We sell toys online, and our next one is a ducted mini quadcopter for first-time pilots who fly in the living room. They bump into walls, curtains and people, and they send back whatever breaks, arrives broken or stops flying after the first evening. The aircraft has to take knocks from the side without its blades touching the wall. It must hold its height with hands off the throttle, and show in a dim room which end is the front.

One charge lasts minutes, so a child must be able to put in a fresh battery without tools, and never the wrong way round. No bare cell or contact may be left for small fingers to bend. A rotor caught in hair or carpet must stop before anything gets hot. The handset and charger are separate projects. The aircraft travels with its battery in a small parcel, and customers fit spare propellers themselves.

We expect 200,000 a year. With one battery, the aircraft should leave the factory for no more than 7 US dollars.

| Need | Target or limit |
|---|---|
| Overall size, length and width in either order | 100 x 90 x 36 mm at most |
| Flying mass with battery | 30 g at most |
| Supply and rated hover power | 3.7 V nominal, 7.4 W |
| Hover time on one charge | 0.09 h (5.4 min) |
| Lift on a nearly empty battery | 1.3 times the weight or more |
| Drop onto a hard floor | 1.5 m, still flies |
| Flat wall against any side | no blade contact |
| Blocked rotor | power off within 0.5 s |
| Battery change | no tools, one way round only |
| Safety and transport | EN 71-1, EN 62115, UN 38.3 |
| Factory cost | 7 US dollars |

**Design reasoning**

**What 30 grams and five minutes ask for**

I plan for 25 g, so each rotor carries 25 g x 9.81 / 4 = 0.061 N in hover. At 3.7 V, 7.4 W is 2 A, and 0.09 h of that takes 0.18 Ah. A 200 mAh pouch cell of 5.1 g leaves a tenth over, or a twentieth at the 2.1 A estimated below. A 1.5 m fall puts 0.025 x 9.81 x 1.5 = 0.37 J into whatever lands first, usually a guard or a foot. The structure should therefore give and spring back.

**Four small rotors, driven directly**

Brushless motors would last longer, but each needs a three-phase driver, and the cost aim rules that out. Brushed coreless motors of 6 x 15 mm need one MOSFET each. They weigh 1.8 g apiece.

The size limit would admit rings of about 42 mm and propellers of about 36 mm. At equal thrust, torque grows with diameter. I estimate 0.33 mN m in hover for a 31 mm propeller, so 36 mm would need 0.38 mN m against the motor's rated 0.4. A gear would cure that, with more parts and noise. I keep 31 mm and direct drive.

The motor gives 0.45 mN m per ampere and idles at about 0.11 A, so hover takes 0.33 / 0.45 + 0.11 = 0.84 A in the winding. At 25,000 rpm that needs about 2.3 V, so each motor draws about 0.52 A from the 3.7 V cell, 2.1 A for four. Full throttle is capped at 1.45 A each, so it gives (1.45 - 0.11) x 0.45 = 0.6 mN m and 0.6 / 0.33 = 1.8 times the hover lift. That is above the rated torque but below the 0.8 peak, so it is for bursts only. The shaft carries just the propeller and runs in the motor's two bronze bushes.

**Guards that belong to the frame**

Clip-on guards would mean four more pieces, and clips that let go in a crash. Instead one polypropylene moulding carries four rings, twelve struts, four motor pods, two bridges and the centre walls. Polypropylene is light and bends before it breaks.

The ring lips have a radius of 18.5 mm and the blade tips 15.5 mm, so a flat wall stops 3 mm short of the blades. Inside the ring the tips have at least 0.8 mm of air. The ring wall is 0.7 to 0.9 mm.

The mould opens along the rotor axes, so the rings and pods are drafted that way, and the slots and clips lean about 2 degrees for the steel blades that form them. The pods double as feet and keep the lowest part of the body 4.9 mm off the floor.

Each motor can, 6.0 mm across, is pressed into a bore of 5.87 mm (+0/-0.08). Three slots let the pod's skirt spring, a fourth lets the leads out, and a clip hooks over the can.

**A stack between the rings**

The ring lips leave 52 - 37 = 15 mm between left and right. The battery, 16.4 mm wide, is too wide for that gap, so it slides in below the rings, which start at z 16.5. The flight board lies above it at z 19.6. It is 16.2 mm wide in the middle and about 14 mm where the rings come close. The canopy closes the top at 31 mm.

The canopy's two bosses clamp the board onto the frame's posts, so two screws hold both. The belly cover hooks a tongue onto the strap round the battery and needs screws only at the front. Both are moulded in polypropylene with 0.8 mm walls. A side slide in the cover's mould forms the lamp's seat. A white LED in a pressed-in bezel marks the nose.

**A battery that children can change**

A loose pouch on a wire is cheapest, but the lead gets pulled and the foil gets dented. I put the cell in a cartridge: a moulded tray and lid, welded ultrasonically because polypropylene is hard to glue and screws would let a child open it.

It slides in from the tail with 0.2 mm of play a side. A latch in the lid catches behind the frame's tail wall. Two hooks hang its tail on a ledge, so the tail cannot sag more than 0.05 mm, and the latch keeps 0.7 mm of catch.

The bought connector has round 1.0 mm pins and a key that enters first. Its plug sits in a pocket of the frame, which takes the push and pull off the solder joints. With the battery out, the plug's pins would stand bare 26 mm inside the strap, where a small finger could bend them. Two ribs on the pocket therefore flank them, 5 mm apart. Between ribs alone a finger could still lift the pins from below, so a floor joins the ribs 1.1 mm under the pins. Ribs and floor end 0.3 mm past the pins' tips. They enter the cartridge round its socket, through the same notch; behind it the front of the protection board carries neither parts nor open copper. Two die-cut foam pads hold the cell in 1 mm gaps that also leave it room to swell.

**Propellers that customers replace**

They are moulded in nylon, in two hands. The hub bore of 0.75 mm (+0.02/-0.04) grips the 0.8 mm shaft over 2.5 mm. I estimate 20 N to pull it off. At a radius of 0.4 mm that grip passes 8 mN m, and 4.8 at the loose end of the band, against the motor's stall torque of 1.2. What the nylon loses by creep is to be tested.

**Current, heat and a blocked rotor**

Full throttle takes 4 x 1.45 = 5.8 A, and the 30C cell gives 6 A. A blocked motor draws only 3.7 V / 1.3 ohm = 2.8 A, so a cut-out in the battery, which must pass full throttle, cannot be relied on to notice it. The flight board therefore measures the common return current. The controller caps the sum at 5.8 A and stops all four motors within 0.2 s when the current is more than the throttle explains.

A protection board in the cartridge handles shorts, overcharge and deep discharge. It opens at about 9 A cold and 8 A hot. Both boards are etched and reflowed FR4.

A barometer under open-cell foam senses the height. The antenna is a 31 mm wire, a quarter wave at 2.4 GHz.

**Leads**

Two 0.5 mm leads leave each pod by its inboard slot, follow the strut and rise outside the side wall. They cross the wall in a notch above the board, where the battery cannot rub them. The motor current does not pass through the power switch, so a small signal switch will do. A moulded slider on the tail wall takes the finger's push.

**Putting it together, and mending it**

1. Press the motors into their pods and draw the leads up.
2. Set the finished board on its posts and solder the eight leads from above.
3. Add the switch slider and the canopy, and drive two screws from below.
4. Press the bezel into the belly cover, slide the cover 4 mm aft over lamp and strap, and drive two screws.
5. Press on the propellers with each foot supported.
6. Fill and weld the cartridge, and slide it in.

Four screws open the aircraft. The cartridge is replaced whole.

**Check against the brief**

- Size: met, 89 x 79 x 31 mm of 100 x 90 x 36.
- Mass: met by estimate, about 25 g of 30.
- Supply: met, one 3.7 V cell. Hover power: missed by estimate, 4 x 0.84 A x 2.3 V = 7.7 W plus 0.15 W for electronics and lamp, and still to be tested. A question to the buyer: may it exceed 7.4 W?
- Hover time: to be tested; it needs 0.19 of 0.2 Ah. If that falls short, a larger cell must go in.
- Lift on a nearly empty battery: to be tested; I expect about 1.4 times the weight.
- 1.5 m drop: to be tested.
- Wall contact: met at rest, 3 mm short of the blades. How far a ring gives in a hard knock is to be tested.
- Blocked rotor: to be tested; 0.2 s is planned.
- Battery change: met, by latch and key. The release force is to be tested.
- No bare cell or contact to bend: met. The cell is closed in. With the battery out, a finger can at most touch the ends of the plug's pins: the ribs beside them stand 5 mm apart, a floor closes the way from below, and the test finger for the smallest children is 5.6 mm across.
- Spare propellers fitted by customers: to be tested; pressing one on takes an estimated 30 to 53 N.
- Front end seen in a dim room: to be tested; the nose carries a white lamp.
- EN 71-1, EN 62115 and UN 38.3: to be tested.
- Height hold: to be tested.
- Flying beyond the first evening: to be tested, above all the wear of brushes and bushes.
- Arriving whole: the parcel has still to be designed and drop-tested.
- Cost: not costed, so 7 dollars at 200,000 a year isn't shown. Brushed direct drive, the one-piece frame and only four screws serve it.

Weak spots, which stay open:

- The rings are open above and below, so a finger can reach the blades there. As with other toy drones of this size, the box and the instructions warn of it; whether a blade can cut a finger is to be tested before release. If it can, the rings need a grille.
- The two propeller hands carry no mark, so spares come in labelled bags.
- At the tight end of its band a propeller may take 20 x 0.09 / 0.05 = 36 N to pull off, while the motor's seat is counted on for only 24 N. A motor could come out with it. Spares therefore come with a forked lever that prises the hub off against the motor can. Its fork is 3 mm wide inside, so that it passes the hub's 2.7 mm neck and lifts under the 4 mm bulb. The lever isn't in the model yet.
- The centre of mass lies an estimated 1.8 mm aft, so the rear rotors carry 1.8 / 21 = 9% more: 0.36 mN m in hover, of 0.4 rated. On a nearly empty battery that cuts the expected lift from 1.5 to 1.4 times the weight.
- The protection board may open as low as 6 A, only just above full throttle, so a brief overshoot could cut the power in flight. Its lower limit must go up, or the 5.8 A cap come down.

The release of the model that follows waits for the tests, the costing, these remedies and the buyer's answer on hover power; the lever must be ready with the first spares.

design.py (build123d, millimetres) builds the pieces and their assembly, and ends with product, the parts list, where each made piece names the folder of its shop programs. Its other words: bodies: what moves as one, the first standing still; joins: how the copies of a body hold; joints: a tree, each at 0 in the pose drawn; after: joints that move first; holds_by: the pair that keeps a setting, or hand, or load; stops: copies that meet at the end of a range; cables: drawn only; order: each copy with the way it comes from, and how far; show: about six seconds of the product at work; comes_out: pulls right out; limbs: a latch, tab or flap that bends as part of its piece; yearly: how many are made in a year; spec: the ratings, loads, sizes and flows of such a product; drives: what moves each axis; tools: tool points with their payload; balances: it walks, flies, swims or balances; tolerances: datums, sizes and fits that matter, by piece. Part 1 of 2:

FILE: design.py
"""Ducted mini quadcopter, 89 x 79 x 31 mm and about 25 g. The nose points to -y; +x is the aircraft's left."""
import functools
import math

from build123d import *


UP = (Align.CENTER, Align.CENTER, Align.MIN)
WALL = 0.8  # canopy and belly cover
DRAFT = 1
SHUT_OFF = 3  # lean of faces along which the mould's halves pass each other
FAR = 40  # reach of a cutting sketch

# Rotors: place, hand, strut directions on the left side (inboard strut first), and where one blade stands
ROTOR_X, ROTOR_Y = 26, 21
FRONT_STRUTS, REAR_STRUTS = (157, 38, -84), (-164, -46, 76)
ROTORS = {"front left": (1, -1, "A", 25), "front right": (-1, -1, "B", 90), "rear right": (-1, 1, "A", 27), "rear left": (1, 1, "B", -17)}

# Guard rings, struts and bridges
RING_Z0, RING_Z1, RING_FLARE_Z = 16.5, 22.5, 18
RING_R, RING_LIP_R, RING_WALL, RING_LAND = 17.2, 18.5, 0.88, 0.25
STRUT_TOP = [(3.6, 11.9), (9, 16.6), (16.8, 18.7)]  # radius, height
STRUT_BOTTOM = [(16.8, 16.6), (16.2, 16.2), (10, 14), (3.6, 8)]
STRUT_W, STRUT_EDGE = 2.3, 0.45
BRIDGE_X0, BRIDGE_X1, BRIDGE_HALF, BRIDGE_FLOOR_Z, BRIDGE_R = 22.5, 29.6, 2.35, 20.1, 1.2

# Motor: coreless 0615, shaft 0.8
MOTOR_D, MOTOR_L, MOTOR_Z, SHAFT_D, SHAFT_OUT = 6, 15, 3.3, 0.8, 5
MOTOR_TOP = MOTOR_Z + MOTOR_L
SHAFT_TOP = MOTOR_TOP + SHAFT_OUT
CAN_WALL, CAP_L, CAP_SKIRT, SLEEVE_D, BUSH_D, BUSH_L = 0.3, 1.1, 1.6, 2, 1.5, 1.2  # inside of the motor
MAGNET_D, MAGNET_Z0, MAGNET_Z1, COIL_D, COIL_WALL, COIL_Z0, COMMUTATOR_D = 4.2, 4.6, 13.8, 5.1, 0.3, 3.2, 1.4

# Motor pods
POD_BORE, BORE_DRAFT = MOTOR_D - 0.13, 0.55  # at the seat: a press fit, tightest where the slots let the skirt spring
POD_BORE_BAND = [-0.08, 0]  # the bore is drawn at its widest
POD_H, POD_WAIST_Z, POD_PARTING_Z, POD_R, POD_RIM_R, FOOT_R, POD_FLOOR = 12.5, 7.4, 8.9, 4.25, 0.6, 2.45, 1.1
SLOTS, SLOT_W, SLOT_R, LEAD_SLOT_W, LEAD_SLOT_R = 4, 1.75, 2.5, 2.5, 1.5
CLIP_W, CLIP_T, CLIP_BARB, CLIP_H, CLIP_Z = 1.5, 0.8, 0.3, 0.8, MOTOR_TOP + 0.2
SLOT_LEAN = 2.1  # of the slots and the clip, for the blades of steel that form them

# Propellers. Blade stations: radius, then offset and height of the leading and of the trailing edge
HUB_Z0, HUB_Z1, HUB_R, NECK_R, BULB_Z = 18.7, 26.5, 2, 1.35, 21.2
HUB_TOP_R, DOME_H, DIMPLE_D, DIMPLE_H = 0.7, 2.4, 0.6, 0.12
HUB_BORE, HUB_BORE_BAND = SHAFT_D - 0.05, [-0.04, 0.02]  # tight on the shaft all through its band
HUB_GRIP, HUB_RELIEF = 2.5, SHAFT_D + 0.1  # only the top of the bore grips: about 20 N to pull off, which is less than holds the motor in its pod
BLADES = 3
BLADE = [(1, 1, 24, -1, 22.2), (3, 2.3, 24.1, -1.9, 21.1), (6, 3.3, 23.9, -2.7, 20.2), (9, 3.3, 23.2, -3, 19.9), (12, 2.6, 22.4, -3, 19.9), (14.2, 1.9, 21.8, -2.9, 20), (15.3, 1.3, 21.5, -2.5, 20.1)]
BLADE_SECTION = [(0, 0.4), (0.1, 0.85), (0.3, 1), (0.65, 1), (0.87, 0.85), (1, 0.35)]  # share of the chord, share of the thickness: the edges run out to 0.25
BLADE_ROOT_T, BLADE_TIP_T, CAMBER = 0.68, 0.62, 0.06

# Centre of the frame
DECK_Z, DECK_T, FRAME_WALL = RING_Z0, 1, 1
BODY_HALF, BODY_FRONT, TAIL_HALF = 9.4, -21, 4.5
BODY_REAR, TAIL_WALL, LEDGE_HALF, LEDGE_L = 30.7, 1.2, 3.45, 1.9  # the tail wall, and the ledge on which the battery's tail hangs
TAIL = [(BODY_HALF, 24.3), (5.9, 27.8), (TAIL_HALF, BODY_REAR)]
CHEEK = [(6.2, -24.7), (7.4, -20.9), (7.9, -20.5), (7.9, -19.9), (6.9, -19.9), (5.4, -24.7)]
POST_YS, POST_D, BAR_W, RAIL_W = (-8, 19.2), 4.5, 3.2, 1.9  # deck and posts
KEYS, KEY_T, KEY_X = ((1, -3), (-1, 3)), 0.8, 7.5  # side and place of the ribs that locate the board
TAIL_RIB_X = 3
STRAP_Y0, STRAP_Y1, STRAP_Z = 10.9, 15, 4.9
LEAD_D, CELL_LEAD_D = 0.5, 0.9
LEAD_NOTCH_Y, LEAD_NOTCH_W = 11.5, 1.3  # where the motors' leads cross the side walls, above the board
POCKET_Z, POCKET_TOP, POCKET_WALL, POCKET_PLAY, PIN_WAY = 11.4, 18, 0.8, 0.04, 3.4  # the battery plug's seat
PIN_RIB_X0, PIN_RIB_X1, PIN_RIB_Z0, PIN_RIB_Z1, PIN_RIB_PAST = 2.5, 3.35, 10.2, 14.5, 0.3  # the ribs and the floor that keep fingers from the plug's pins, and their reach past the tips

# Screws: thread-forming 1.4 x 5
SCREW_D, SCREW_L, SCREW_HEAD_D, SCREW_HEAD_H = 1.4, 5, 2.7, 1.15
PILOT_D, CLEAR_D, WELL_D, BOSS_D, SEAT_T = 1.1, 1.7, 3.1, 3.1, 0.8
BELLY_SCREW_X, BELLY_SCREW_Y, BELLY_BOSS_Z = 6, -16.7, 11.2

# Belly cover. Rows: place along the body, half width at the rim, height of the bottom
BELLY_Z, BELLY_R, BELLY_HALF, BELLY_BLEND = 5.9, 3.3, 9.2, 8
BELLY_ROWS = [(-21, 7.7, 10.3), (-16.7, 8.7, 8.3), (-11.5, BELLY_HALF, BELLY_Z), (STRAP_Y1, BELLY_HALF, BELLY_Z)]
SHOULDER_Y, SHOULDER_LEAN = -20.5, 9
NOSE_Y, NOSE_Z, NOSE_LEAN, CHIN_Z, NOSE_HALF, NOSE_TAPER, NOSE_SPREAD, NOSE_END_Y = -25.7, 19.35, 21, 8.1, 6.3, 4.5, 4, -15
TONGUE_HALF, BELLY_SLIDE = 4, 4
VENTS, VENT_D, VENT_PITCH, VENT_Y = (5, 2), 1.3, 2.3, -10.3
LAMP_Z, BEZEL_D, BEZEL_H, BEZEL_NECK_D, BEZEL_NECK_L, LED_D, LED_L = 13.2, 6, 0.8, 4.8, 2.8, 3, 3.7
BEZEL_BEAD, LED_PLAY = 0.12, 0.15
LED_FLANGE_D, LED_FLANGE_H, LED_LEG, LED_PITCH = 3.8, 0.8, 0.5, 2.5

# Canopy. Crown: place along the body, height, half width of the top band, steepness of the flank. Flank: distance from the band, fall
CROWN = [(-28, 20.9, 5.2, 0.8), (-22, 24.6, 5.2, 0.85), (-16, 27.3, 5, 0.85), (-10, 29.3, 4.8, 0.82), (-4, 30.5, 4.7, 0.95), (2, 31, 4.9, 1.04),
         (8, 31.1, 5.2, 1.04), (14, 30.7, 5.3, 1.05), (20, 29.8, 5.1, 1.05), (26, 28.5, 4.7, 1), (33, 26.6, 4.2, 1)]
FLANK = [(0, 0.3), (1.3, 0.85), (3.2, 2.3), (6, 4.1), (9.5, 5.5), (15, 7.2), (20, 9)]
CANOPY_NOSE = [(0, -26), (6.4, -25.7)]
CANOPY_ARCS = [[(7.6, -20.5), (9.3, -14.9), (13.5, -9.7)], [(13.5, -9.7), (17.5, -4.9), (22.5, -2.8)], [(22.5, 2.8), (17.3, 5), (12.4, 10)], [(12.4, 10), (9.7, 16.5), (9.7, 25.5)]]
CANOPY_TAIL = [(6.9, 28.4), (5.1, 32)]
CANOPY_RIM = [(-26, 19.45), (-21, 21), (-16.5, 22.55), (-9.5, 23.9), (8, 23.9), (15, 22.7), (25.5, 22.7), (32, 24.2)]  # place, height
WING_RIM = [(12.7, 23.9), (22.3, 21.3)]  # distance from the middle, height
CANOPY_Z, SKIRT_LEAN, BROW = 19, 9, [(-26.1, 19.9), (-24.5, 23.2)]
WINDOW, WINDOW_R, WINDOW_Z, WING_SOLID_X = [(14, 3.2), (19.5, 1.3)], 0.9, 21, 16.2
SCOOP, SCOOP_R = [(12.6, 4.5), (19.8, 1.75)], 1.5  # the mouth of the funnel round each window
SCOOP_Z, SCOOP_H, SCOOP_TILT = 23.9, 2.6, 8  # at the window's inboard side; the funnel falls toward the wing's tip
CANOPY_BLEND, WINDOW_BLEND = 1.15, 0.3
WING_FOOT_X, WING_FOOT_W = 21.9, 2
ROOF_T = 0.95  # measured upright

# Flight board
BOARD_Z, BOARD_T = 19.6, 0.8
BOARD_TOP = BOARD_Z + BOARD_T
BOARD_EDGE = [(5.8, -19.7), (7.1, -18.4), (7.1, -15), (8.1, -12), (8.1, 12), (7, 15), (7, 24), (4.9, 26.8)]
KEY_NOTCH_W, WIRE_HOLE_D, LEG_HOLE_D, PIN_HOLE_D = 1.1, 0.6, 0.9, 1.2
MOTOR_PAD_XS, FRONT_PAD_Y, REAR_PAD_Y, LAMP_PAD_Y = (5.7, 3.9), -14.2, 15.6, -18.3
BAROMETER_AT, BAROMETER_SIZE, FOAM_SIZE, PAD_R = (-4.7, -4.4), (2.5, 2, 0.95), (6.4, 6.4, 5.5), 0.6
ANTENNA_AT, ANTENNA_D, ANTENNA_L, ANTENNA_RISE = (6.4, 11.1), 0.5, 31, 4.3  # a quarter wave at 2.4 GHz
SWITCH_Y, SWITCH_SIZE, SWITCH_THROW, KNOB_SIZE = 24.9, (6.7, 2.6, 1.4), 1.5, (1.3, 2, 1)

# Switch slider, whose ribs stand out behind the canopy for a fingertip
SLIDER_Z, SLIDER_H, SLIDER_HALF, SLIDER_NECK, SLIDER_PLAY, SLIDER_TIP_Y = BOARD_TOP + 0.15, 3, 3, 1.8, 0.15, 32.5
SLIDER_RIBS, SLIDER_RIB_PITCH = 3, 1.8

# Battery connector: two poles at 2.0 pitch, round pins of 1.0, and a key above them that enters first
POLE_PITCH, POLE_PIN, POLE_Z, PIN_L, FUNNEL = 2, 1, 12.6, 3.7, 0.35
PLUG_Y, PLUG_W, PLUG_T, PLUG_KEY_SIZE = -15.8, 5, 2, (1, 3.9, 0.8)
SOCKET_W, SOCKET_L, SOCKET_BELOW, SOCKET_ABOVE = 4.4, 3.2, 1.2, 2.1  # from the poles' axes

# Battery cartridge
PACK_Y0, PACK_Z0, PACK_Z1, PACK_HALF, PACK_R, PACK_WALL, PACK_BLEND = -13.8, 6.9, DECK_Z - 0.2, 8.2, 2.6, 0.8, 20
PACK_SEAM_Z = PACK_Z1 - PACK_WALL
PACK_ROWS = [(PACK_Y0, 7.7, 8.3), (-10.2, PACK_HALF, PACK_Z0), (22, PACK_HALF, PACK_Z0), (33, 7.9, 9.4)]  # the nose tapers to lead into the bay
PACK_REAR, PACK_REAR_LEAN, PACK_TRAVEL = 32.5, 33, 47
PACK_SHOULDER = [(8.05, 27.3), (5.6, PACK_REAR)]
WELD_RIB, WELD_RIB_H, WELD_SHEAR, WELD_DEPTH = 0.7, 0.75, 0.2, 0.4  # ultrasonic shear joint: rib, and the band on it that melts
GRIP_RIBS, GRIP_PITCH, GRIP_W, GRIP_H, GRIP_Y, GRIP_Z = 6, 1.7, 0.8, 0.4, 26.8, 6.6
LATCH_HALF, LATCH_ROOT_Y, LATCH_TIP_Y, LATCH_GAP, GUARD_X, GUARD_Y = 2.5, 20.8, 35.5, 1.1, 4.7, 34
LATCH_ROOT_T, LATCH_TIP_T, LATCH_BARB, LATCH_ANGLE, LATCH_NOTCH_H = 2.2, 1.3, 0.95, 7.5, 2.2  # 3.5 N to release
LATCH_PLAY, LATCH_RAMP_L, HOOK_T, HOOK_LIP = 0.2, 2.8, 0.9, 0.85
GUARD_BOARD_Y, GUARD_BOARD_SIZE, GUARD_BOARD_Z, TAB_X, TAB_Z = PACK_Y0 + SOCKET_L, (14.2, 7, 0.8), 11.5, 1.6, 9.95
BOARD_SLOT_X, BULKHEAD_Y, TAB_WAY = 6.55, -8.6, 4.8
CELL_SIZE = (14, 26, 6.8)  # pouch cell 681426
CELL_PAD_SIZE, CELL_PAD_Z, CELL_PAD_ROOM = (12, 5.6, 1.5), 11.6, 1  # foam, squeezed by a third; the room over the cell lets it swell
CELL_Y0, CELL_Z0 = BULKHEAD_Y + PACK_WALL + CELL_PAD_ROOM, PACK_Z0 + PACK_WALL
CELL_Y1 = CELL_Y0 + CELL_SIZE[1]


def tan(degrees):
    return math.tan(math.radians(degrees))


def both_sides(points):
    """An outline from its left half."""
    return points + [(-x, y) for x, y in reversed(points) if x]


def prism(plane, points, reach=FAR):
    """An outline on a plane, run through to both sides."""
    with BuildPart() as bar:
        with BuildSketch(plane):
            Polygon(*points, align=None)
        extrude(amount=reach, both=True, dir=plane.z_dir)
    return bar.part


def block(x0, x1, y0, y1, z0, z1, taper=DRAFT):
    """A drafted block that has these sizes at z0 and narrows toward z1, up or down."""
    with BuildPart() as pad:
        with BuildSketch(Plane.XY.offset(z0)):
            with Locations(((x0 + x1) / 2, (y0 + y1) / 2)):
                Rectangle(abs(x1 - x0), abs(y1 - y0))
        extrude(amount=z1 - z0, taper=taper)
    return pad.part


def peg(x, y, d, z0, z1, taper=DRAFT):
    """A drafted round boss or core pin that has this diameter at z0 and narrows toward z1, up or down."""
    with BuildPart() as pin:
        with BuildSketch(Plane.XZ):
            Polygon((0, z0), (d / 2, z0), (d / 2 - abs(z1 - z0) * tan(taper), z1), (0, z1), align=None)
        revolve(axis=Axis.Z)
    return pin.part.moved(Pos(x, y))


def trough(rows, rim_z, radius, inset=0.0, over=0.0, blend=0.0):
    """A body with round bilges and drafted sides through rows of (y, half width at the rim, bottom). blend rounds the knee at the last row but one."""
    with BuildPart() as hull:
        for y, half, bottom in rows:
            top, low = half - inset + over * tan(DRAFT), half - inset - (rim_z - bottom - inset) * tan(DRAFT)
            with BuildSketch(Plane.XZ.offset(-y)) as section:
                Polygon(*both_sides([(low, bottom + inset), (top, rim_z + over)]), align=None)
                fillet(section.vertices().group_by(Axis.Y)[0], radius - inset)
        loft(ruled=True)
        if blend:
            knee = hull.edges().filter_by(lambda edge: all(abs(end.Y - rows[-2][0]) < 0.001 for end in edge.vertices()) and edge.center().Z < rim_z - 1)
            fillet(knee, blend - inset)
    return hull.part


def rotor_place(name):
    side, end = ROTORS[name][:2]
    return side * ROTOR_X, end * ROTOR_Y


def strut_angles(name):
    side, end = ROTORS[name][:2]
    return [a if side > 0 else 180 - a for a in (FRONT_STRUTS if end < 0 else REAR_STRUTS)]


# ---------------------------------------------------------------- frame

def ring_outline(inset):
    """Foot, start of the flare and lip of a guard ring, so far inside its outer skin."""
    foot = RING_R - inset
    return (foot, RING_Z0), (foot + (RING_FLARE_Z - RING_Z0) * tan(2), RING_FLARE_Z), (RING_LIP_R - 0.92 * inset, RING_Z1 - RING_LAND)


def ring_body(inset, z0, z1):
    """All that lies within the ring's flared skin, or within a skin so far inside it."""
    foot, waist, lip = ring_outline(inset)
    with BuildPart() as bell:
        with BuildSketch(Plane.XZ):
            with BuildLine():
                stem = Polyline((0, z1), (0, z0), (foot[0] - (RING_Z0 - z0) * tan(2), z0), waist)
                TangentArc(waist, lip, tangent=stem % 1)
                Polyline(lip, (lip[0] + 0.5 * inset * (z1 - lip[1]), z1), (0, z1))
            make_face()
        revolve(axis=Axis.Z)
    return bell.part


@functools.cache
def strut():
    with BuildPart() as arm:
        add(prism(Plane.XZ, STRUT_TOP + STRUT_BOTTOM))
        add(block(0, RING_LIP_R, -STRUT_W / 2, STRUT_W / 2, STRUT_BOTTOM[-1][1] - 1, RING_Z1, 0.7), mode=Mode.INTERSECT)
        backs = arm.faces().filter_by(lambda face: face.normal_at().Z > 0.5)
        chamfer(backs.edges().filter_by(lambda edge: edge.length > STRUT_W * 2), STRUT_EDGE)
    return arm.part


def pod_slot(inner_r, width):
    """A slot in the pod's skirt, open toward the foot."""
    with BuildPart() as slot:
        add(block(0, 2 * POD_R, -width / 2, width / 2, -0.5, POD_WAIST_Z - 0.1, SLOT_LEAN))
        add(prism(Plane.XZ, [(inner_r, -0.5), (POD_R + 0.2, -0.5), (POD_R + 0.2, POD_WAIST_Z), (inner_r + 0.3, POD_WAIST_Z)]), mode=Mode.INTERSECT)
    return slot.part


def pod_slots():
    """The inboard slot lets out the leads; the other three let the skirt spring."""
    return [pod_slot(LEAD_SLOT_R, LEAD_SLOT_W), *[pod_slot(SLOT_R, SLOT_W).rotate(Axis.Z, k * 360 / SLOTS) for k in range(1, SLOTS)]]


@functools.cache
def pod():
    """Motor seat and foot, with its clip toward +x."""
    bore, can, catch = POD_BORE / 2, MOTOR_D / 2, CLIP_Z
    mouth = bore + (POD_H - 0.4 - MOTOR_Z) * tan(BORE_DRAFT)
    with BuildPart() as cup:
        with BuildSketch(Plane.XZ) as section:
            Polygon((0, 0.35), (1, 0.35), (1.3, 0), (FOOT_R - 0.25, 0), (FOOT_R, 0.25), (FOOT_R, 0.7), (POD_R - 0.6, 1.9), (POD_R - 0.15, POD_WAIST_Z), (POD_R - 0.03, POD_WAIST_Z), (POD_R, POD_PARTING_Z),
                    (POD_R - 0.07, POD_H), (mouth + 0.3, POD_H), (mouth, POD_H - 0.4), (bore, MOTOR_Z),
                    (bore - 0.75, MOTOR_Z), (bore - 0.8, 1.8), (1.7, POD_FLOOR), (0, POD_FLOOR), align=None)
            fillet(section.vertices().group_by(Axis.Y)[-1].sort_by(Axis.X)[-1], POD_RIM_R)
        revolve(axis=Axis.Z)
        add(pod_slots(), mode=Mode.SUBTRACT)
        with BuildPart() as clip:
            add(prism(Plane.XZ, [(can + 0.01, POD_H - 0.7), (can + CLIP_T + 0.25, POD_H - 0.7), (can + CLIP_T, catch + CLIP_H), (can + 0.1, catch + CLIP_H),
                                 (can - CLIP_BARB, catch + 0.2), (can - CLIP_BARB, catch), (can + 0.08, catch)]))
            add(block(0, 2 * POD_R, -CLIP_W / 2, CLIP_W / 2, POD_H - 1, RING_Z1, SLOT_LEAN), mode=Mode.INTERSECT)
    return cup.part


def duct(name):
    """Guard ring, three struts and pod, in place."""
    angles = strut_angles(name)
    with BuildPart() as guard:
        add(ring_body(0, RING_Z0, RING_Z1))
        add(ring_body(RING_WALL, RING_Z0 - 1, RING_Z1 + 1), mode=Mode.SUBTRACT)
        add([strut().rotate(Axis.Z, angle) for angle in angles])
        add(pod().rotate(Axis.Z, angles[0]))
    return guard.part.moved(Pos(*rotor_place(name)))


def at_rotors(shape):
    return [shape.moved(Pos(*rotor_place(name))) for name in ROTORS]


def tub(inset, z0, z1, front=BODY_FRONT):
    """The centre body's plan so far inside its skin, opening upward."""
    with BuildPart() as body:
        for z in (z0, z1):
            grow = (z - DECK_Z) * tan(DRAFT) - inset
            with BuildSketch(Plane.XY.offset(z)):
                Polygon(*both_sides([(BODY_HALF, front - inset), *TAIL]), align=None)
                if grow:
                    offset(amount=grow, kind=Kind.INTERSECTION)
        loft(ruled=True)
    return body.part


def bridge_channel(side):
    """The sunken top of a bridge, and the room over its ledge."""
    with BuildPart() as channel:
        add(block(side * (BRIDGE_X0 - 0.25), side * (BRIDGE_X1 + 0.25), -BRIDGE_HALF, BRIDGE_HALF, RING_Z1 + 0.1, BRIDGE_FLOOR_Z, SHUT_OFF))
        fillet(channel.edges().filter_by(Axis.X).group_by(Axis.Z)[0], BRIDGE_R)
        add(block(side * (WING_FOOT_X - WALL - 0.3), side * (BRIDGE_X0 + 0.15), -WING_FOOT_W / 2 - 0.5, WING_FOOT_W / 2 + 0.5, RING_Z1 + 0.1, BRIDGE_FLOOR_Z, SHUT_OFF))
    return channel.part


def bridge(side):
    """Ties a front ring to a rear one: a floor on two end ribs, with a ledge for the canopy's wing."""
    with BuildPart() as tie:
        add(block(side * BRIDGE_X0, side * BRIDGE_X1, -5, 5, RING_Z1, RING_Z0))
        add(bridge_channel(side), mode=Mode.SUBTRACT)
        add(block(side * (BRIDGE_X0 + FRAME_WALL), side * (BRIDGE_X1 - FRAME_WALL), -6, 6, RING_Z0 - 0.1, BRIDGE_FLOOR_Z - FRAME_WALL), mode=Mode.SUBTRACT)
        add(block(side * (WING_FOOT_X - WALL), side * (BRIDGE_X0 + 0.5), -WING_FOOT_W / 2 - 0.2, WING_FOOT_W / 2 + 0.2, BRIDGE_FLOOR_Z, BRIDGE_FLOOR_Z - FRAME_WALL))
        add(at_rotors(ring_body(RING_WALL / 2, RING_Z0 - 1, RING_Z1 + 1)), mode=Mode.SUBTRACT)
    return tie.part


def strap_band():
    """The strap's length, which narrows toward the bottom."""
    lean = (DECK_Z - STRAP_Z + 1) * tan(SHUT_OFF)
    return prism(Plane.YZ, [(STRAP_Y0, DECK_Z + 1), (STRAP_Y0, DECK_Z), (STRAP_Y0 + lean, STRAP_Z - 1), (STRAP_Y1 - lean, STRAP_Z - 1), (STRAP_Y1, DECK_Z), (STRAP_Y1, DECK_Z + 1)])


def strap_room(inset):
    """The battery's way through the strap, and the seat of the belly cover's tongue."""
    with BuildPart() as room:
        add(trough([(y, BELLY_HALF, BELLY_Z) for y in (STRAP_Y0 - 1, STRAP_Y1 + 1)], DECK_Z, BELLY_R, inset, 2))
        add(block(-TONGUE_HALF - 0.2, TONGUE_HALF + 0.2, STRAP_Y0 - 1, STRAP_Y1 + 1, BELLY_Z + 1, BELLY_Z - 0.02))
    return room.part


def under_rim(lift=0.0):
    """All that lies below the canopy's lower edge, as seen from the side."""
    rim = [(y, z + lift) for y, z in CANOPY_RIM]
    return prism(Plane.YZ, [(-2 * FAR, rim[0][1]), *rim, (2 * FAR, rim[-1][1]), (2 * FAR, -FAR), (-2 * FAR, -FAR)], 2 * FAR)


def over_belly(lift=0.0):
    """All that lies above the belly cover's rim, which climbs to the nose."""
    rim = [(y, z + lift) for y, z in ((-2 * FAR, NOSE_Z), (NOSE_Y + 0.9, NOSE_Z), (SHOULDER_Y - 0.6, DECK_Z), (2 * FAR, DECK_Z))]
    return prism(Plane.YZ, [*rim, (2 * FAR, 2 * FAR), (-2 * FAR, 2 * FAR)], 2 * FAR)


def screw_wells():
    """For the canopy's screws."""
    return [peg(0, y, WELL_D, DECK_Z - 0.5, BOARD_Z - SEAT_T) for y in POST_YS]


def wall_notches():
    """Open upward: one for the neck of the switch slider, and one for each motor's leads."""
    half, wide = (SLIDER_NECK + SWITCH_THROW) / 2 + 0.3, LEAD_NOTCH_W / 2
    ways = [block(side * (BODY_HALF - FRAME_WALL - 0.3), side * (BODY_HALF + 0.3), end * LEAD_NOTCH_Y - wide, end * LEAD_NOTCH_Y + wide, RING_Z1 + 0.1, BOARD_TOP, SHUT_OFF) for side, end, *_ in ROTORS.values()]
    return [block(-half, half, BODY_REAR - 2, BODY_REAR + 0.5, RING_Z1 + 0.1, SLIDER_Z - 0.1, SHUT_OFF), *ways]


def plug_pocket():
    """The battery plug's room, which is snug at the height of the poles, and the way of its pins."""
    half, deep = PLUG_W / 2 + 0.1, PLUG_T / 2 + POCKET_PLAY
    return [block(-half, half, PLUG_Y - deep, PLUG_Y + deep, POCKET_Z - 0.1, BOARD_Z, -0.5),
            block(-PIN_WAY / 2, PIN_WAY / 2, PLUG_Y, PLUG_Y + deep + POCKET_WALL + 0.2, POCKET_Z - 0.1, BOARD_Z, -SHUT_OFF)]


def plug_seat():
    """Takes the push and pull of a battery change off the plug's solder joints: a web between the belly cover's bosses backs the plug, two lips hold it
    against the pull, and two cross walls lead the moment into the side walls."""
    half, wide = PLUG_W / 2 + 0.15 + POCKET_WALL, BODY_HALF - FRAME_WALL + 0.2
    front, back = (PLUG_Y + end * (PLUG_T / 2 + POCKET_PLAY + 0.05 + POCKET_WALL) for end in (-1, 1))
    with BuildPart() as seat:
        add(block(-half, half, front, back, DECK_Z, POCKET_Z, 0.5))
        add(block(-BELLY_SCREW_X, BELLY_SCREW_X, front, front + FRAME_WALL, DECK_Z, POCKET_Z, 0.5))
        add(block(-wide, wide, front, back, DECK_Z, POCKET_TOP, 0))
        for side in (1, -1):
            add(block(side * half, side * (wide + 1), front + POCKET_WALL, back - POCKET_WALL, POCKET_TOP + 0.1, DECK_Z + POCKET_WALL), mode=Mode.SUBTRACT)
            add(block(side * (BELLY_SCREW_X - BOSS_D / 2 - 0.1), side * wide, BELLY_SCREW_Y - BOSS_D / 2 - 0.2, front + 0.1, DECK_Z, DECK_Z + DECK_T, 0))
        # two ribs flank the pins, too close together for a finger, and a floor joins them under the pins; over it, the draft of the pocket's wall is the other way
        tip = PLUG_Y + PLUG_T / 2 + PIN_L + PIN_RIB_PAST
        add(block(-PIN_RIB_X1, PIN_RIB_X1, back - 0.5, tip, PIN_RIB_Z1 + 0.1, PIN_RIB_Z0))
        add(block(-PIN_RIB_X0, PIN_RIB_X0, back - 0.05, tip + 1, PIN_RIB_Z1 + 0.2, PIN_RIB_Z0 + POCKET_WALL, 0.5), mode=Mode.SUBTRACT)
        add(block(-half - 0.1, half + 0.1, back - 0.1, tip + 1, POCKET_TOP + 0.1, PIN_RIB_Z1, 0.5), mode=Mode.SUBTRACT)
        add(plug_pocket(), mode=Mode.SUBTRACT)
    return seat.part


def tail_ledge():
    """The battery's hooks ride up its tip and hang on it."""
    tip, top = BODY_REAR + LEDGE_L, DECK_Z + DECK_T
    with BuildPart() as ledge:
        add(prism(Plane.YZ, [(BODY_REAR - 0.5, DECK_Z), (tip, DECK_Z), (tip, top - 0.5), (tip - 0.8, top), (BODY_REAR - 0.5, top)], LEDGE_HALF))
        with BuildSketch(Plane.XY.offset(DECK_Z)):
            Polygon(*both_sides([(LEDGE_HALF, BODY_REAR - 0.5), (LEDGE_HALF, tip - 0.8), (LEDGE_HALF - 0.5, tip)]), align=None)
        extrude(amount=DECK_T, mode=Mode.INTERSECT)
    return ledge.part


@functools.cache
def make_frame():
    deck_top, inner = DECK_Z + DECK_T, BODY_HALF - FRAME_WALL
    with BuildPart() as frame:
        # side and tail walls, filled out under the rings' lips
        with BuildPart(mode=Mode.PRIVATE) as room:
            add(tub(FRAME_WALL, DECK_Z - 1, RING_Z1 + 1, BODY_FRONT - 1))
            add(block(-BODY_HALF, BODY_HALF, BODY_REAR - TAIL_WALL - 0.01, FAR, DECK_Z - 1, RING_Z1 + 1, 0.5), mode=Mode.SUBTRACT)
            add(at_rotors(peg(0, 0, 2 * RING_LIP_R + 0.25, DECK_Z - 2, RING_Z1 + 2, 0.6)), mode=Mode.SUBTRACT)
        add(tub(0, DECK_Z, RING_Z1))
        add(room.part, mode=Mode.SUBTRACT)
        add(at_rotors(ring_body(RING_WALL / 2, RING_Z0 - 1, RING_Z1 + 1)), mode=Mode.SUBTRACT)
        add(block(-BODY_HALF, BODY_HALF, BODY_REAR, FAR, DECK_Z, RING_Z1 + 1, -0.5), mode=Mode.SUBTRACT)  # over the ledge, the draft is the other way
        add(tail_ledge())
        # cheeks between the canopy and the belly cover
        with BuildPart():
            with BuildSketch(Plane.XY.offset(DECK_Z)):
                Polygon(*CHEEK, align=None)
                mirror(about=Plane.YZ)
            extrude(amount=RING_Z1 - DECK_Z, taper=0.5)
            add(under_rim(-0.1), mode=Mode.INTERSECT)
            add(over_belly(), mode=Mode.INTERSECT)
        # open deck: two rails over the battery, two cross bars, and the battery plug's seat
        with BuildSketch(Plane.XY.offset(DECK_Z)):
            rail_y0, rail_y1 = POST_YS[0] - BAR_W, STRAP_Y0 - 0.2
            with Locations((inner + 0.2 - RAIL_W / 2, (rail_y0 + rail_y1) / 2)):
                Rectangle(RAIL_W, rail_y1 - rail_y0)
            mirror(about=Plane.YZ)
            with Locations(*[(0, y) for y in POST_YS]):
                Rectangle(2 * inner + 0.4, BAR_W)
        extrude(amount=DECK_T)
        add(plug_seat())
        add([peg(0, y, POST_D, DECK_Z, BOARD_Z) for y in POST_YS])
        for side, y in KEYS:
            add(block(side * (inner - 1.5), side * (inner + 0.3), y - KEY_T / 2 - 0.1, y + KEY_T / 2 + 0.1, deck_top - 0.1, BOARD_Z, 0.6))
            add(block(side * KEY_X, side * (inner + 0.3), y - KEY_T / 2, y + KEY_T / 2, BOARD_Z, BOARD_TOP + 0.6, 2))
        for side in (1, -1):
            add(block(side * TAIL_RIB_X, side * (TAIL_RIB_X + FRAME_WALL), SWITCH_Y, BODY_REAR - FRAME_WALL / 2, DECK_Z, BOARD_Z, 0.6))  # carries the board under the switch
            add(peg(side * BELLY_SCREW_X, BELLY_SCREW_Y, BOSS_D, DECK_Z, BELLY_BOSS_Z))
            add(peg(side * BELLY_SCREW_X, BELLY_SCREW_Y, PILOT_D + 0.05, BELLY_BOSS_Z, DECK_Z, 0.6), mode=Mode.SUBTRACT)
        # strap round the battery
        with BuildPart():
            add(trough([(y, BODY_HALF, STRAP_Z) for y in (STRAP_Y0 - 1, STRAP_Y1 + 1)], DECK_Z, BELLY_R + 0.6))
            add(strap_band(), mode=Mode.INTERSECT)
            add(strap_room(WALL), mode=Mode.SUBTRACT)
        add([*screw_wells(), *wall_notches()], mode=Mode.SUBTRACT)
        add([peg(0, y, CLEAR_D, BOARD_Z + 0.1, DECK_Z + 1, 0) for y in POST_YS], mode=Mode.SUBTRACT)
        add([duct(name) for name in ROTORS])
        add([bridge(side) for side in (1, -1)])
    return frame.part


# ---------------------------------------------------------------- canopy

@functools.cache
def roof():
    """All that lies under the canopy's top skin: a crowned band, two shoulders and flanks that run out into the wings."""
    with BuildPart() as dome:
        for y, crown, band, steep in CROWN:
            flank = [(band + out, crown - steep * fall) for out, fall in FLANK]
            points = [(-x, z) for x, z in reversed(flank)] + [(0, crown)] + flank
            with BuildSketch(Plane.XZ.offset(-y)):
                with BuildLine():
                    Spline(*points)
                    Polyline(points[-1], (points[-1][0], 5), (points[0][0], 5), points[0])
                make_face()
        loft()
    return dome.part


def canopy_body(inset=0.0):
    """The canopy as one solid, or what lies so far inside its skin."""
    with BuildPart() as shell:
        with BuildSketch(Plane.XY.offset(CANOPY_Z)):
            with BuildLine():
                Line(CANOPY_NOSE[1], CANOPY_ARCS[0][0])
                for points in CANOPY_ARCS:
                    ThreePointArc(*points)
                Line(CANOPY_ARCS[1][-1], CANOPY_ARCS[2][0])
                Polyline(CANOPY_ARCS[-1][-1], *CANOPY_TAIL)
                mirror(about=Plane.YZ)
                ThreePointArc(CANOPY_NOSE[1], CANOPY_NOSE[0], both_sides(CANOPY_NOSE)[-1])
                Line(*both_sides(CANOPY_TAIL)[1:3])
            make_face()
            if inset:
                offset(amount=-inset, kind=Kind.INTERSECTION)
        extrude(amount=13, dir=(0, 0, 1), taper=SKIRT_LEAN)
        add(roof().moved(Pos(0, 0, -inset * ROOF_T / WALL)), mode=Mode.INTERSECT)
        (y0, z0), (y1, z1) = [(y + 1.15 * inset, z) for y, z in BROW]
        add(prism(Plane.YZ, [(2 * y0 - y1, 2 * z0 - z1), (2 * y1 - y0, 2 * z1 - z0), (2 * y0 - y1, 2 * z1 - z0)]), mode=Mode.SUBTRACT)
        if not inset:
            fillet(shell.edges() - shell.faces().sort_by(Axis.Z)[0].edges(), CANOPY_BLEND)
    return shell.part


def under_canopy(lift=0.0):
    """All that lies below the canopy's lower edge and its drooping wings."""
    (x0, z0), (x1, z1) = WING_RIM
    slope = (z1 - z0) / (x1 - x0)
    with BuildPart() as below:
        add(under_rim(lift))
        add(prism(Plane.XZ, both_sides([(x0 - 10, z0 + lift - 10 * slope), (2 * FAR, z0 + lift + (2 * FAR - x0) * slope), (2 * FAR, -FAR)]), 2 * FAR), mode=Mode.INTERSECT)
    return below.part


def wing_windows(grow=0.0):
    """The two windows, which open upward; grown, the collars round them, which narrow downward too."""
    with BuildPart() as windows:
        with BuildSketch(Plane.XY.offset(WINDOW_Z)) as outline:
            Polygon(*WINDOW, *[(x, -y) for x, y in reversed(WINDOW)], align=None)
            fillet(outline.vertices(), WINDOW_R)
            if grow:
                offset(amount=grow)
        extrude(amount=8, dir=(0, 0, 1), taper=-SHUT_OFF)
        mirror(about=Plane.YZ)
    return windows.part


def wing_scoops(grow=0.0):
    """The funnels that open the windows toward the crown; grown, the walls under them."""
    throat = Plane(origin=(WINDOW[0][0], 0, SCOOP_Z - grow / 3)).rotated((0, SCOOP_TILT, 0))
    with BuildPart() as scoops:
        for height, corners, radius in ((0, WINDOW, WINDOW_R), (SCOOP_H, SCOOP, SCOOP_R)):
            with BuildSketch(Plane(throat.origin + (0, 0, height), throat.x_dir, throat.z_dir)) as outline:
                half = [(x - WINDOW[0][0], y) for x, y in corners]
                Polygon(*half, *[(x, -y) for x, y in reversed(half)], align=None)
                fillet(outline.vertices(), radius)
                if grow:
                    offset(amount=grow)
        loft(ruled=True)
        mirror(about=Plane.YZ)
    return scoops.part


def canopy_room(inset):
    with BuildPart() as room:
        add(canopy_body(inset))
        reach = WING_SOLID_X + WALL - inset
        add(block(-reach, reach, -FAR, FAR, CANOPY_Z - 1, FAR), mode=Mode.INTERSECT)
        add([wing_windows(inset), wing_scoops(inset)], mode=Mode.SUBTRACT)
    return room.part


@functools.cache
def make_canopy():
    with BuildPart() as canopy:
        add(canopy_body())
        add([wing_windows(), wing_scoops()], mode=Mode.SUBTRACT)
        fillet([edge for mouth in canopy.faces().sort_by(Axis.Z)[-1].inner_wires() for edge in mouth.edges()], WINDOW_BLEND)
        add(canopy_room(WALL), mode=Mode.SUBTRACT)
        add(under_canopy(), mode=Mode.SUBTRACT)
        add([block(side * (WING_FOOT_X - WALL), side * WING_FOOT_X, -WING_FOOT_W / 2, WING_FOOT_W / 2, WING_RIM[1][1] + 0.7, BRIDGE_FLOOR_Z) for side in (1, -1)])  # the wings stand on the bridges
        # two cored bosses clamp the board on the frame's posts
        with BuildPart():
            add([peg(0, y, BOSS_D - 0.2, BOARD_TOP, FAR, -0.6) for y in POST_YS])
            add(roof().moved(Pos(0, 0, -ROOF_T / 2)), mode=Mode.INTERSECT)
            add([peg(0, y, PILOT_D + 0.05, BOARD_TOP, BOARD_TOP + 8, 0.6) for y in POST_YS], mode=Mode.SUBTRACT)
    return canopy.part


# ---------------------------------------------------------------- belly cover and lamp

def nose_y(z):
    return NOSE_Y + (NOSE_Z - z) * tan(NOSE_LEAN)


LAMP = Plane(origin=(0, nose_y(LAMP_Z), LAMP_Z), x_dir=(1, 0, 0), z_dir=(0, -1, 0))
LED_SEAT = LAMP.offset(-BEZEL_NECK_L - LED_PLAY)
BEZEL_FACE = Plane.XY.rotated((NOSE_LEAN, 0, 0))  # the flange leans with the nose, while the lamp shines straight ahead


def belly_body(inset=0.0):
    """The belly cover as one solid, or what lies so far inside its skin."""
    top = NOSE_Z + 1 + inset
    with BuildPart() as hull:
        with BuildPart():
            add(trough(BELLY_ROWS, DECK_Z, BELLY_R, inset, top - DECK_Z, BELLY_BLEND))
            front = [(SHOULDER_Y + inset + (DECK_Z - z) * tan(SHOULDER_LEAN), z) for z in (0, DECK_Z + 1)]
            add(prism(Plane.YZ, [*front, (FAR, DECK_Z + 1), (FAR, 0)]), mode=Mode.INTERSECT)
        with BuildPart() as nose:
            for z in (CHIN_Z + inset, top):
                y, half = nose_y(z) + inset / math.cos(math.radians(NOSE_LEAN)), NOSE_HALF - inset - (NOSE_Z - z) * tan(NOSE_TAPER)
                with BuildSketch(Plane.XY.offset(z)) as plan:
                    Polygon(*both_sides([(half, y), (half + (NOSE_END_Y - y) * tan(NOSE_SPREAD), NOSE_END_Y)]), align=None)
                    if not inset:
                        fillet(plan.vertices().group_by(Axis.Y)[0], 0.5)
            loft(ruled=True)
    return hull.part


def belly_pockets():
    """The screws' wells, which break out of the bilges."""
    return [peg(side * BELLY_SCREW_X, BELLY_SCREW_Y, WELL_D + 0.1, BELLY_Z - 1, BELLY_BOSS_Z - SEAT_T) for side in (1, -1)]


def lamp_hole(out):
    """The bezel's seat, from just inside the nose to so far in front of it."""
    with BuildPart() as seat:
        with BuildSketch(LAMP.offset(-BEZEL_NECK_L)):
            Circle(BEZEL_NECK_D / 2 - 0.05)  # press fit
        extrude(amount=BEZEL_NECK_L + out)
    return seat.part


def belly_end(gap=0.1):
    """All that lies behind the cover's rear edge, which follows the strap."""
    return prism(Plane.YZ, [(STRAP_Y0 - gap + (DECK_Z - z) * tan(SHUT_OFF), z) for z in (0, 2 * DECK_Z)] + [(FAR, 2 * DECK_Z), (FAR, 0)])


@functools.cache
def make_belly_cover():
    with BuildPart() as cover:
        add(belly_body())
        add(belly_body(WALL), mode=Mode.SUBTRACT)
        add([over_belly(), belly_end()], mode=Mode.SUBTRACT)
        tip, top = STRAP_Y1 - 0.8, BELLY_Z + WALL  # the tongue rides up onto the strap, and leads the battery in
        add(prism(Plane.YZ, [(STRAP_Y0, BELLY_Z), (tip - 0.7, BELLY_Z), (tip, BELLY_Z + 0.3), (tip, top - 0.15), (tip - 0.4, top), (STRAP_Y0, top)], TONGUE_HALF))
        with BuildPart():
            add([peg(side * BELLY_SCREW_X, BELLY_SCREW_Y, POST_D + 0.3, BELLY_Z, BELLY_BOSS_Z) for side in (1, -1)])
            add(belly_body(WALL / 2), mode=Mode.INTERSECT)
        add([*belly_pockets(), lamp_hole(2)], mode=Mode.SUBTRACT)
        with BuildSketch(Plane.XY.offset(BELLY_Z - 1)):
            with Locations((0, VENT_Y)):
                with GridLocations(VENT_PITCH, VENT_PITCH, *VENTS):
                    Circle(VENT_D / 2)
        extrude(amount=3, mode=Mode.SUBTRACT)
        add([peg(side * BELLY_SCREW_X, BELLY_SCREW_Y, CLEAR_D, BELLY_Z, DECK_Z, 0) for side in (1, -1)], mode=Mode.SUBTRACT)
    return cover.part


@functools.cache
def make_lamp_bezel():
    """The middle of the flange's back is the origin. The bore slips over the dome of a 3 mm LED."""
    bore, neck, slant = (LED_D + LED_PLAY) / 2, BEZEL_NECK_D / 2, 1 / math.cos(math.radians(NOSE_LEAN))
    with BuildPart() as bezel:
        add(turned((0, -BEZEL_NECK_L), (neck - 0.3, -BEZEL_NECK_L), (neck, 0.3 - BEZEL_NECK_L), (neck, 2), (0, 2)))
        split(bisect_by=BEZEL_FACE, keep=Keep.BOTTOM)
        with BuildSketch(BEZEL_FACE):
            Circle(BEZEL_D / 2)
        extrude(amount=BEZEL_H, taper=NOSE_LEAN + 4)
        for depth, r in ((WALL + 0.05, neck - 0.02), (WALL + 0.2, neck + BEZEL_BEAD), (WALL + 0.6, neck - 0.02)):  # a bead locks behind the nose's wall
            with BuildSketch(Plane(origin=(0, 0, -depth * slant), x_dir=(1, 0, 0), z_dir=BEZEL_FACE.z_dir)):
                Ellipse(r, r * slant)
        loft(ruled=True)
        add(turned((0, -BEZEL_NECK_L), (bore + 0.15, -BEZEL_NECK_L), (bore, 0.3 - BEZEL_NECK_L), (bore, 0), (bore + 0.1, 2), (0, 2)), mode=Mode.SUBTRACT)
    return bezel.part


def make_lamp():
    """3 mm LED; the front of its flange lies on z = 0. It hangs from the flight board by its legs, which are bent at a right angle"""
    knee = LED_SEAT.origin.Y - LAMP_PAD_Y
    with BuildPart() as led:
        Cylinder(LED_D / 2, LED_L, align=UP)
        fillet(led.edges().sort_by(Axis.Z)[-1], LED_D / 2 - 0.1)
        with Locations((0, 0, -LED_FLANGE_H)):
            Cylinder(LED_FLANGE_D / 2, LED_FLANGE_H, align=UP)
        for x, _ in LAMP_PADS:
            with BuildLine(Plane.YZ.offset(x)):
                FilletPolyline((0, -LED_FLANGE_H), (0, knee), (BOARD_TOP + 0.7 - LAMP_Z, knee), radius=0.6)
            with BuildSketch(Plane.XY.offset(-LED_FLANGE_H)):
                with Locations((x, 0)):
                    Rectangle(LED_LEG, LED_LEG)
            sweep()
    return led.part


# ---------------------------------------------------------------- propellers and motors

def camber_line(station):
    """Leading edge, middle and trailing edge of a blade's section."""
    _, s0, z0, s1, z1 = station
    return (s0, z0), ((s0 + s1) / 2, (z0 + z1) / 2 + CAMBER * (s0 - s1)), (s1, z1)


@functools.cache
def make_propeller_b():
    """Turns anticlockwise, seen from above."""
    with BuildPart() as propeller:
        with BuildPart(mode=Mode.PRIVATE) as blade:
            for station in BLADE:
                lead, middle, trail = camber_line(station)
                camber, chord = Edge.make_three_point_arc(lead, middle, trail), math.dist(lead, trail)
                full = BLADE_ROOT_T + (BLADE_TIP_T - BLADE_ROOT_T) * station[0] / BLADE[-1][0]
                with BuildSketch(Plane.YZ.offset(station[0])):
                    with BuildLine():
                        skins = [Spline(*[camber @ at + (0, up * share * full * chord / (lead[0] - trail[0])) for at, share in BLADE_SECTION]) for up in (0.5, -0.5)]
                        for end in (0, 1):
                            Line(skins[0] @ end, skins[1] @ end)
                    make_face()
            loft()
        with BuildSketch(Plane.XZ):
            with BuildLine():
                side = Polyline((0, HUB_Z0), (NECK_R - 0.1, HUB_Z0), (NECK_R, BULB_Z - 0.5), (HUB_R - 0.05, BULB_Z), (HUB_R, HUB_Z1 - DOME_H))
                TangentArc(side @ 1, (HUB_TOP_R, HUB_Z1), tangent=(0, 1))
                Polyline((HUB_TOP_R, HUB_Z1), (0, HUB_Z1), (0, HUB_Z0))
            make_face()
        revolve(axis=Axis.Z)
        with PolarLocations(0, BLADES):
            add(blade.part)
        with BuildSketch(Plane.XZ):  # a lead-in, a relief that guides the shaft, and the press fit above it
            grip_z = SHAFT_TOP - HUB_GRIP
            Polygon((0, HUB_Z0), (HUB_RELIEF / 2 + 0.15, HUB_Z0), (HUB_RELIEF / 2, HUB_Z0 + 0.3), (HUB_RELIEF / 2, grip_z - 0.3), (HUB_BORE / 2, grip_z), (HUB_BORE / 2, SHAFT_TOP), (0, SHAFT_TOP), align=None)
        revolve(axis=Axis.Z, mode=Mode.SUBTRACT)
        add(peg(0, 0, DIMPLE_D, HUB_Z1, HUB_Z1 - DIMPLE_H, 20), mode=Mode.SUBTRACT)
    return propeller.part


@functools.cache
def make_propeller_a():
    """Turns clockwise, seen from above."""
    with BuildPart() as propeller:
        add(mirror(make_propeller_b(), about=Plane.XZ, mode=Mode.PRIVATE))
    return propeller.part


def turned(*points):
    with BuildPart() as piece:
        with BuildSketch(Plane.XZ):
            Polygon(*points, align=None)
        revolve(axis=Axis.Z)
    return piece.part

def make_motor_can():
    """The motor's foot lies on z = 0."""
    r, inner = MOTOR_D / 2, MOTOR_D / 2 - CAN_WALL
    return turned((inner, CAP_L), (r - 0.15, CAP_L), (r, CAP_L + 0.3), (r, MOTOR_L - 0.1), (r - 0.1, MOTOR_L), (BUSH_D / 2, MOTOR_L), (BUSH_D / 2, MAGNET_Z0), (SLEEVE_D / 2, MAGNET_Z0),
                  (SLEEVE_D / 2, MOTOR_L - 0.5), (inner, MOTOR_L - 0.5))


def make_motor_magnet():
    return turned((SLEEVE_D / 2, MAGNET_Z0), (MAGNET_D / 2, MAGNET_Z0), (MAGNET_D / 2, MAGNET_Z1), (SLEEVE_D / 2, MAGNET_Z1))


def make_motor_bush():
    bore = SHAFT_D / 2 + 0.02
    return turned((bore, 0), (BUSH_D / 2, 0), (BUSH_D / 2, BUSH_L), (bore, BUSH_L))


def make_motor_end_cap():
    """Takes the shaft's end thrust, and holds the two brushes against the commutator."""
    inner = MOTOR_D / 2 - CAN_WALL
    with BuildPart() as cap:
        add(turned((0, 0), (inner - 0.15, 0), (inner, 0.15), (inner, CAP_L + CAP_SKIRT), (inner - 0.5, CAP_L + CAP_SKIRT), (inner - 0.5, CAP_L), (0, CAP_L)))
        with PolarLocations(COMMUTATOR_D / 2 + 0.08, 2):
            with Locations((0, 0.8, CAP_L + CAP_SKIRT / 2)):
                Box(0.12, 2.9, 0.6)
    return cap.part


def make_motor_rotor():
    shaft, coil, top = SHAFT_D / 2, COIL_D / 2, MOTOR_L + SHAFT_OUT
    return turned((0, CAP_L), (shaft, CAP_L + 0.2), (COMMUTATOR_D / 2, CAP_L + 0.2), (COMMUTATOR_D / 2, COIL_Z0), (coil, COIL_Z0), (coil, MAGNET_Z1), (coil - COIL_WALL, MAGNET_Z1),
                  (coil - COIL_WALL, COIL_Z0 + 0.8), (shaft, COIL_Z0 + 0.8), (shaft, top - 0.15), (shaft - 0.15, top), (0, top))


# ---------------------------------------------------------------- electrics

MOTOR_PADS = {name: [(side * x, FRONT_PAD_Y if end < 0 else REAR_PAD_Y) for x in MOTOR_PAD_XS] for name, (side, end, *_) in ROTORS.items()}
LAMP_PADS = [(side * LED_PITCH / 2, LAMP_PAD_Y) for side in (1, -1)]
POLE_XS = (POLE_PITCH / 2, -POLE_PITCH / 2)  # plus, minus


def flight_board_outline():
    with BuildSketch() as outline:
        Polygon(*both_sides(BOARD_EDGE), align=None)
        with Locations(*[(side * (KEY_X + 1.85), y) for side, y in KEYS]):
            SlotOverall(4, KEY_NOTCH_W, mode=Mode.SUBTRACT)
    return outline.sketch


def make_flight_board():
    with BuildPart() as board:
        with BuildSketch():
            add(flight_board_outline())
            with Locations(*[(0, y) for y in POST_YS]):
                Circle(CLEAR_D / 2, mode=Mode.SUBTRACT)
            with Locations(*[(x, PLUG_Y) for x in POLE_XS]):
                Circle(PIN_HOLE_D / 2, mode=Mode.SUBTRACT)
            with Locations(*LAMP_PADS):
                Circle(LEG_HOLE_D / 2, mode=Mode.SUBTRACT)
            with Locations(*sum(MOTOR_PADS.values(), []), ANTENNA_AT):
                Circle(WIRE_HOLE_D / 2, mode=Mode.SUBTRACT)
        extrude(amount=BOARD_T)
    return board.part


def make_battery_plug():
    """Hangs under the flight board, whose underside is z = 0; its pins and its key point aft."""
    drop = BOARD_Z - POLE_Z
    with BuildPart() as plug:
        Box(PLUG_W, PLUG_T, drop + SOCKET_BELOW, align=(Align.CENTER, Align.CENTER, Align.MAX))
        chamfer(plug.edges().group_by(Axis.Z)[0], 0.3)
        with Locations(*[(x, 0, 0) for x in POLE_XS]):
            Cylinder(POLE_PIN / 2, BOARD_T + 0.7, align=UP)
            with Locations((0, PLUG_T / 2 + PIN_L / 2, -drop)):
                Cylinder(POLE_PIN / 2, PIN_L, rotation=(90, 0, 0))
        chamfer(plug.edges().group_by(Axis.Y)[-1], 0.25)
        with Locations((0, PLUG_T / 2, SOCKET_ABOVE - drop)):
            Box(*PLUG_KEY_SIZE, align=(Align.CENTER, Align.MIN, Align.MAX))
        chamfer(plug.edges().group_by(Axis.Y)[-1], 0.25)
    return plug.part


def make_battery_socket():
    """Stands on the protection board's face, z = 0. The keyway lets the aircraft's plug, or the charger's, in one way round only."""
    with BuildPart() as socket:
        with BuildSketch():
            with Locations((0, SOCKET_ABOVE)):
                Rectangle(SOCKET_W, SOCKET_BELOW + SOCKET_ABOVE, align=(Align.CENTER, Align.MAX))
                Rectangle(PLUG_KEY_SIZE[0] + 0.3, PLUG_KEY_SIZE[2] + 0.15, align=(Align.CENTER, Align.MAX), mode=Mode.SUBTRACT)
        extrude(amount=SOCKET_L)
        with Locations(*[(x, 0, 0) for x in POLE_XS]):
            with Locations((0, 0, SOCKET_L)):
                CounterSinkHole(POLE_PIN / 2 + 0.05, POLE_PIN / 2 + 0.05 + FUNNEL, SOCKET_L - 0.2, 90)
            with Locations((0, 0, -1.3)):
                Cylinder(POLE_PIN / 2, 1.3, align=UP)
    return socket.part


def make_barometer():
    with BuildPart() as sensor:
        Box(*BAROMETER_SIZE, align=UP)
    return sensor.part


def die_cut_pad(length, width, thickness):
    with BuildPart() as pad:
        with BuildSketch():
            RectangleRounded(length, width, PAD_R)
        extrude(amount=thickness)
    return pad.part


def make_barometer_foam():
    """Sticks to the board along two edges only, and is pressed over the sensor, whose port stays open."""
    return die_cut_pad(*FOAM_SIZE)


def make_antenna():
    """Rises from its hole in the board and runs forward under the canopy."""
    with BuildPart() as wire:
        with BuildLine(Plane.YZ):
            FilletPolyline((0, -BOARD_T), (0, ANTENNA_RISE), (ANTENNA_RISE - ANTENNA_L, ANTENNA_RISE), radius=1.5)
        with BuildSketch(Plane.XY.offset(-BOARD_T)):
            Circle(ANTENNA_D / 2)
        sweep()
    return wire.part


def make_switch_case():
    with BuildPart() as case:
        Box(*SWITCH_SIZE, align=UP)
        with Locations((0, 0.5, 0.15)):
            Box(KNOB_SIZE[0] + SWITCH_THROW, SWITCH_SIZE[1], KNOB_SIZE[2] + 0.1, align=UP, mode=Mode.SUBTRACT)
    return case.part


def make_switch_knob():
    with BuildPart() as knob:
        Box(KNOB_SIZE[0], KNOB_SIZE[1] + SWITCH_SIZE[1] - 0.55, KNOB_SIZE[2], align=(Align.CENTER, Align.MIN, Align.MIN))
    return knob.part


def make_switch_slider():
    """Straddles the frame's tail wall, which takes the finger's push and any knock. A fork moves the switch's knob, the ribbed pad stands out behind the canopy,
    and the canopy's rim keeps it down. Its underside is z = 0."""
    slot, neck = KNOB_SIZE[0] / 2 + 0.04, SLIDER_NECK / 2
    fork_y, inside, outside = SWITCH_Y + SWITCH_SIZE[1] / 2 + 0.4, BODY_REAR - TAIL_WALL + 0.05 - SLIDER_PLAY, BODY_REAR + SLIDER_PLAY
    with BuildPart() as slider:
        with BuildSketch():
            Polygon(*both_sides([(slot, inside - WALL), (slot, fork_y), (slot + WALL, fork_y), (slot + WALL, inside - WALL), (SLIDER_HALF, inside - WALL), (SLIDER_HALF, inside), (neck, inside),
                                 (neck, outside), (SLIDER_HALF, outside), (SLIDER_HALF, outside + WALL), (SLIDER_HALF - 0.8, outside + WALL + 0.3)]), align=None)
            with Locations((0, (outside + SLIDER_TIP_Y) / 2)):
                with GridLocations(SLIDER_RIB_PITCH, 0, SLIDER_RIBS, 1):
                    SlotOverall(SLIDER_TIP_Y - outside, WALL, rotation=90)
        extrude(amount=SLIDER_H)
    return slider.part


def make_screw():
    """Pan head, cross recess; the head bears on z = 0."""
    r, head = SCREW_D / 2, SCREW_HEAD_D / 2
    with BuildPart() as screw:
        add(turned((0, -SCREW_L), (0.15, -SCREW_L), (r, 1.1 - SCREW_L), (r, 0), (head, 0), (head, 0.65), (head - 0.4, SCREW_HEAD_H), (0, SCREW_HEAD_H)))
        with Locations((0, 0, SCREW_HEAD_H)):
            with PolarLocations(0, 2, angular_range=180):
                Box(1.4, 0.3, 1.1, mode=Mode.SUBTRACT)
    return screw.part


# ---------------------------------------------------------------- battery cartridge

def pack_rear_y(z):
    return PACK_REAR - (PACK_SEAM_Z - z) * tan(PACK_REAR_LEAN)


@functools.cache
def pack_body(inset=0.0):
    """The tray as one solid, or what lies so far inside its skin."""
    with BuildPart() as body:
        add(trough(PACK_ROWS, PACK_SEAM_Z, PACK_R, inset, inset, PACK_BLEND))
        front = [(PACK_Y0 + inset + (PACK_SEAM_Z + 0.1 - z) * tan(0.6), z) for z in (0, DECK_Z + 1)]
        rear = [(pack_rear_y(z) - inset / math.cos(math.radians(PACK_REAR_LEAN)), z) for z in (DECK_Z + 1, 0)]
        add(prism(Plane.YZ, front + rear), mode=Mode.INTERSECT)
        (x0, y0), (x1, y1) = PACK_SHOULDER
        with BuildSketch(Plane.XY.offset(PACK_SEAM_Z + 1)):
            Polygon(*both_sides([(2 * x0 - x1, -FAR), (2 * x0 - x1, 2 * y0 - y1), (2 * x1 - x0, 2 * y1 - y0)]), align=None)
            if inset:
                offset(amount=-inset, kind=Kind.INTERSECTION)
        extrude(amount=PACK_SEAM_Z, dir=(0, 0, -1), taper=DRAFT, mode=Mode.INTERSECT)
    return body.part


def pack_plan(inset=0.0):
    """The tray's outline at the seam, so far inside its skin."""
    with BuildSketch(mode=Mode.PRIVATE) as plan:
        Polygon(*both_sides([*[(half, y) for y, half, _ in PACK_ROWS[:-1]], *PACK_SHOULDER]), align=None)
        if inset:
            offset(amount=-inset, kind=Kind.INTERSECTION)
    return plan.sketch


def tray_notches():
    """For the socket and the ribs beside the plug's pins in front, and for the latch behind, which this notch's floor stops before it yields."""
    return [block(-PIN_RIB_X1 - 0.45, PIN_RIB_X1 + 0.45, PACK_Y0 - 0.6, PACK_Y0 + 1.5, PACK_SEAM_Z + 0.1, PIN_RIB_Z0 - 0.3, SHUT_OFF),
            block(-LATCH_HALF - 0.5, LATCH_HALF + 0.5, PACK_REAR - 3.5, PACK_REAR + 0.8, PACK_SEAM_Z + 0.1, PACK_SEAM_Z - LATCH_NOTCH_H, SHUT_OFF)]
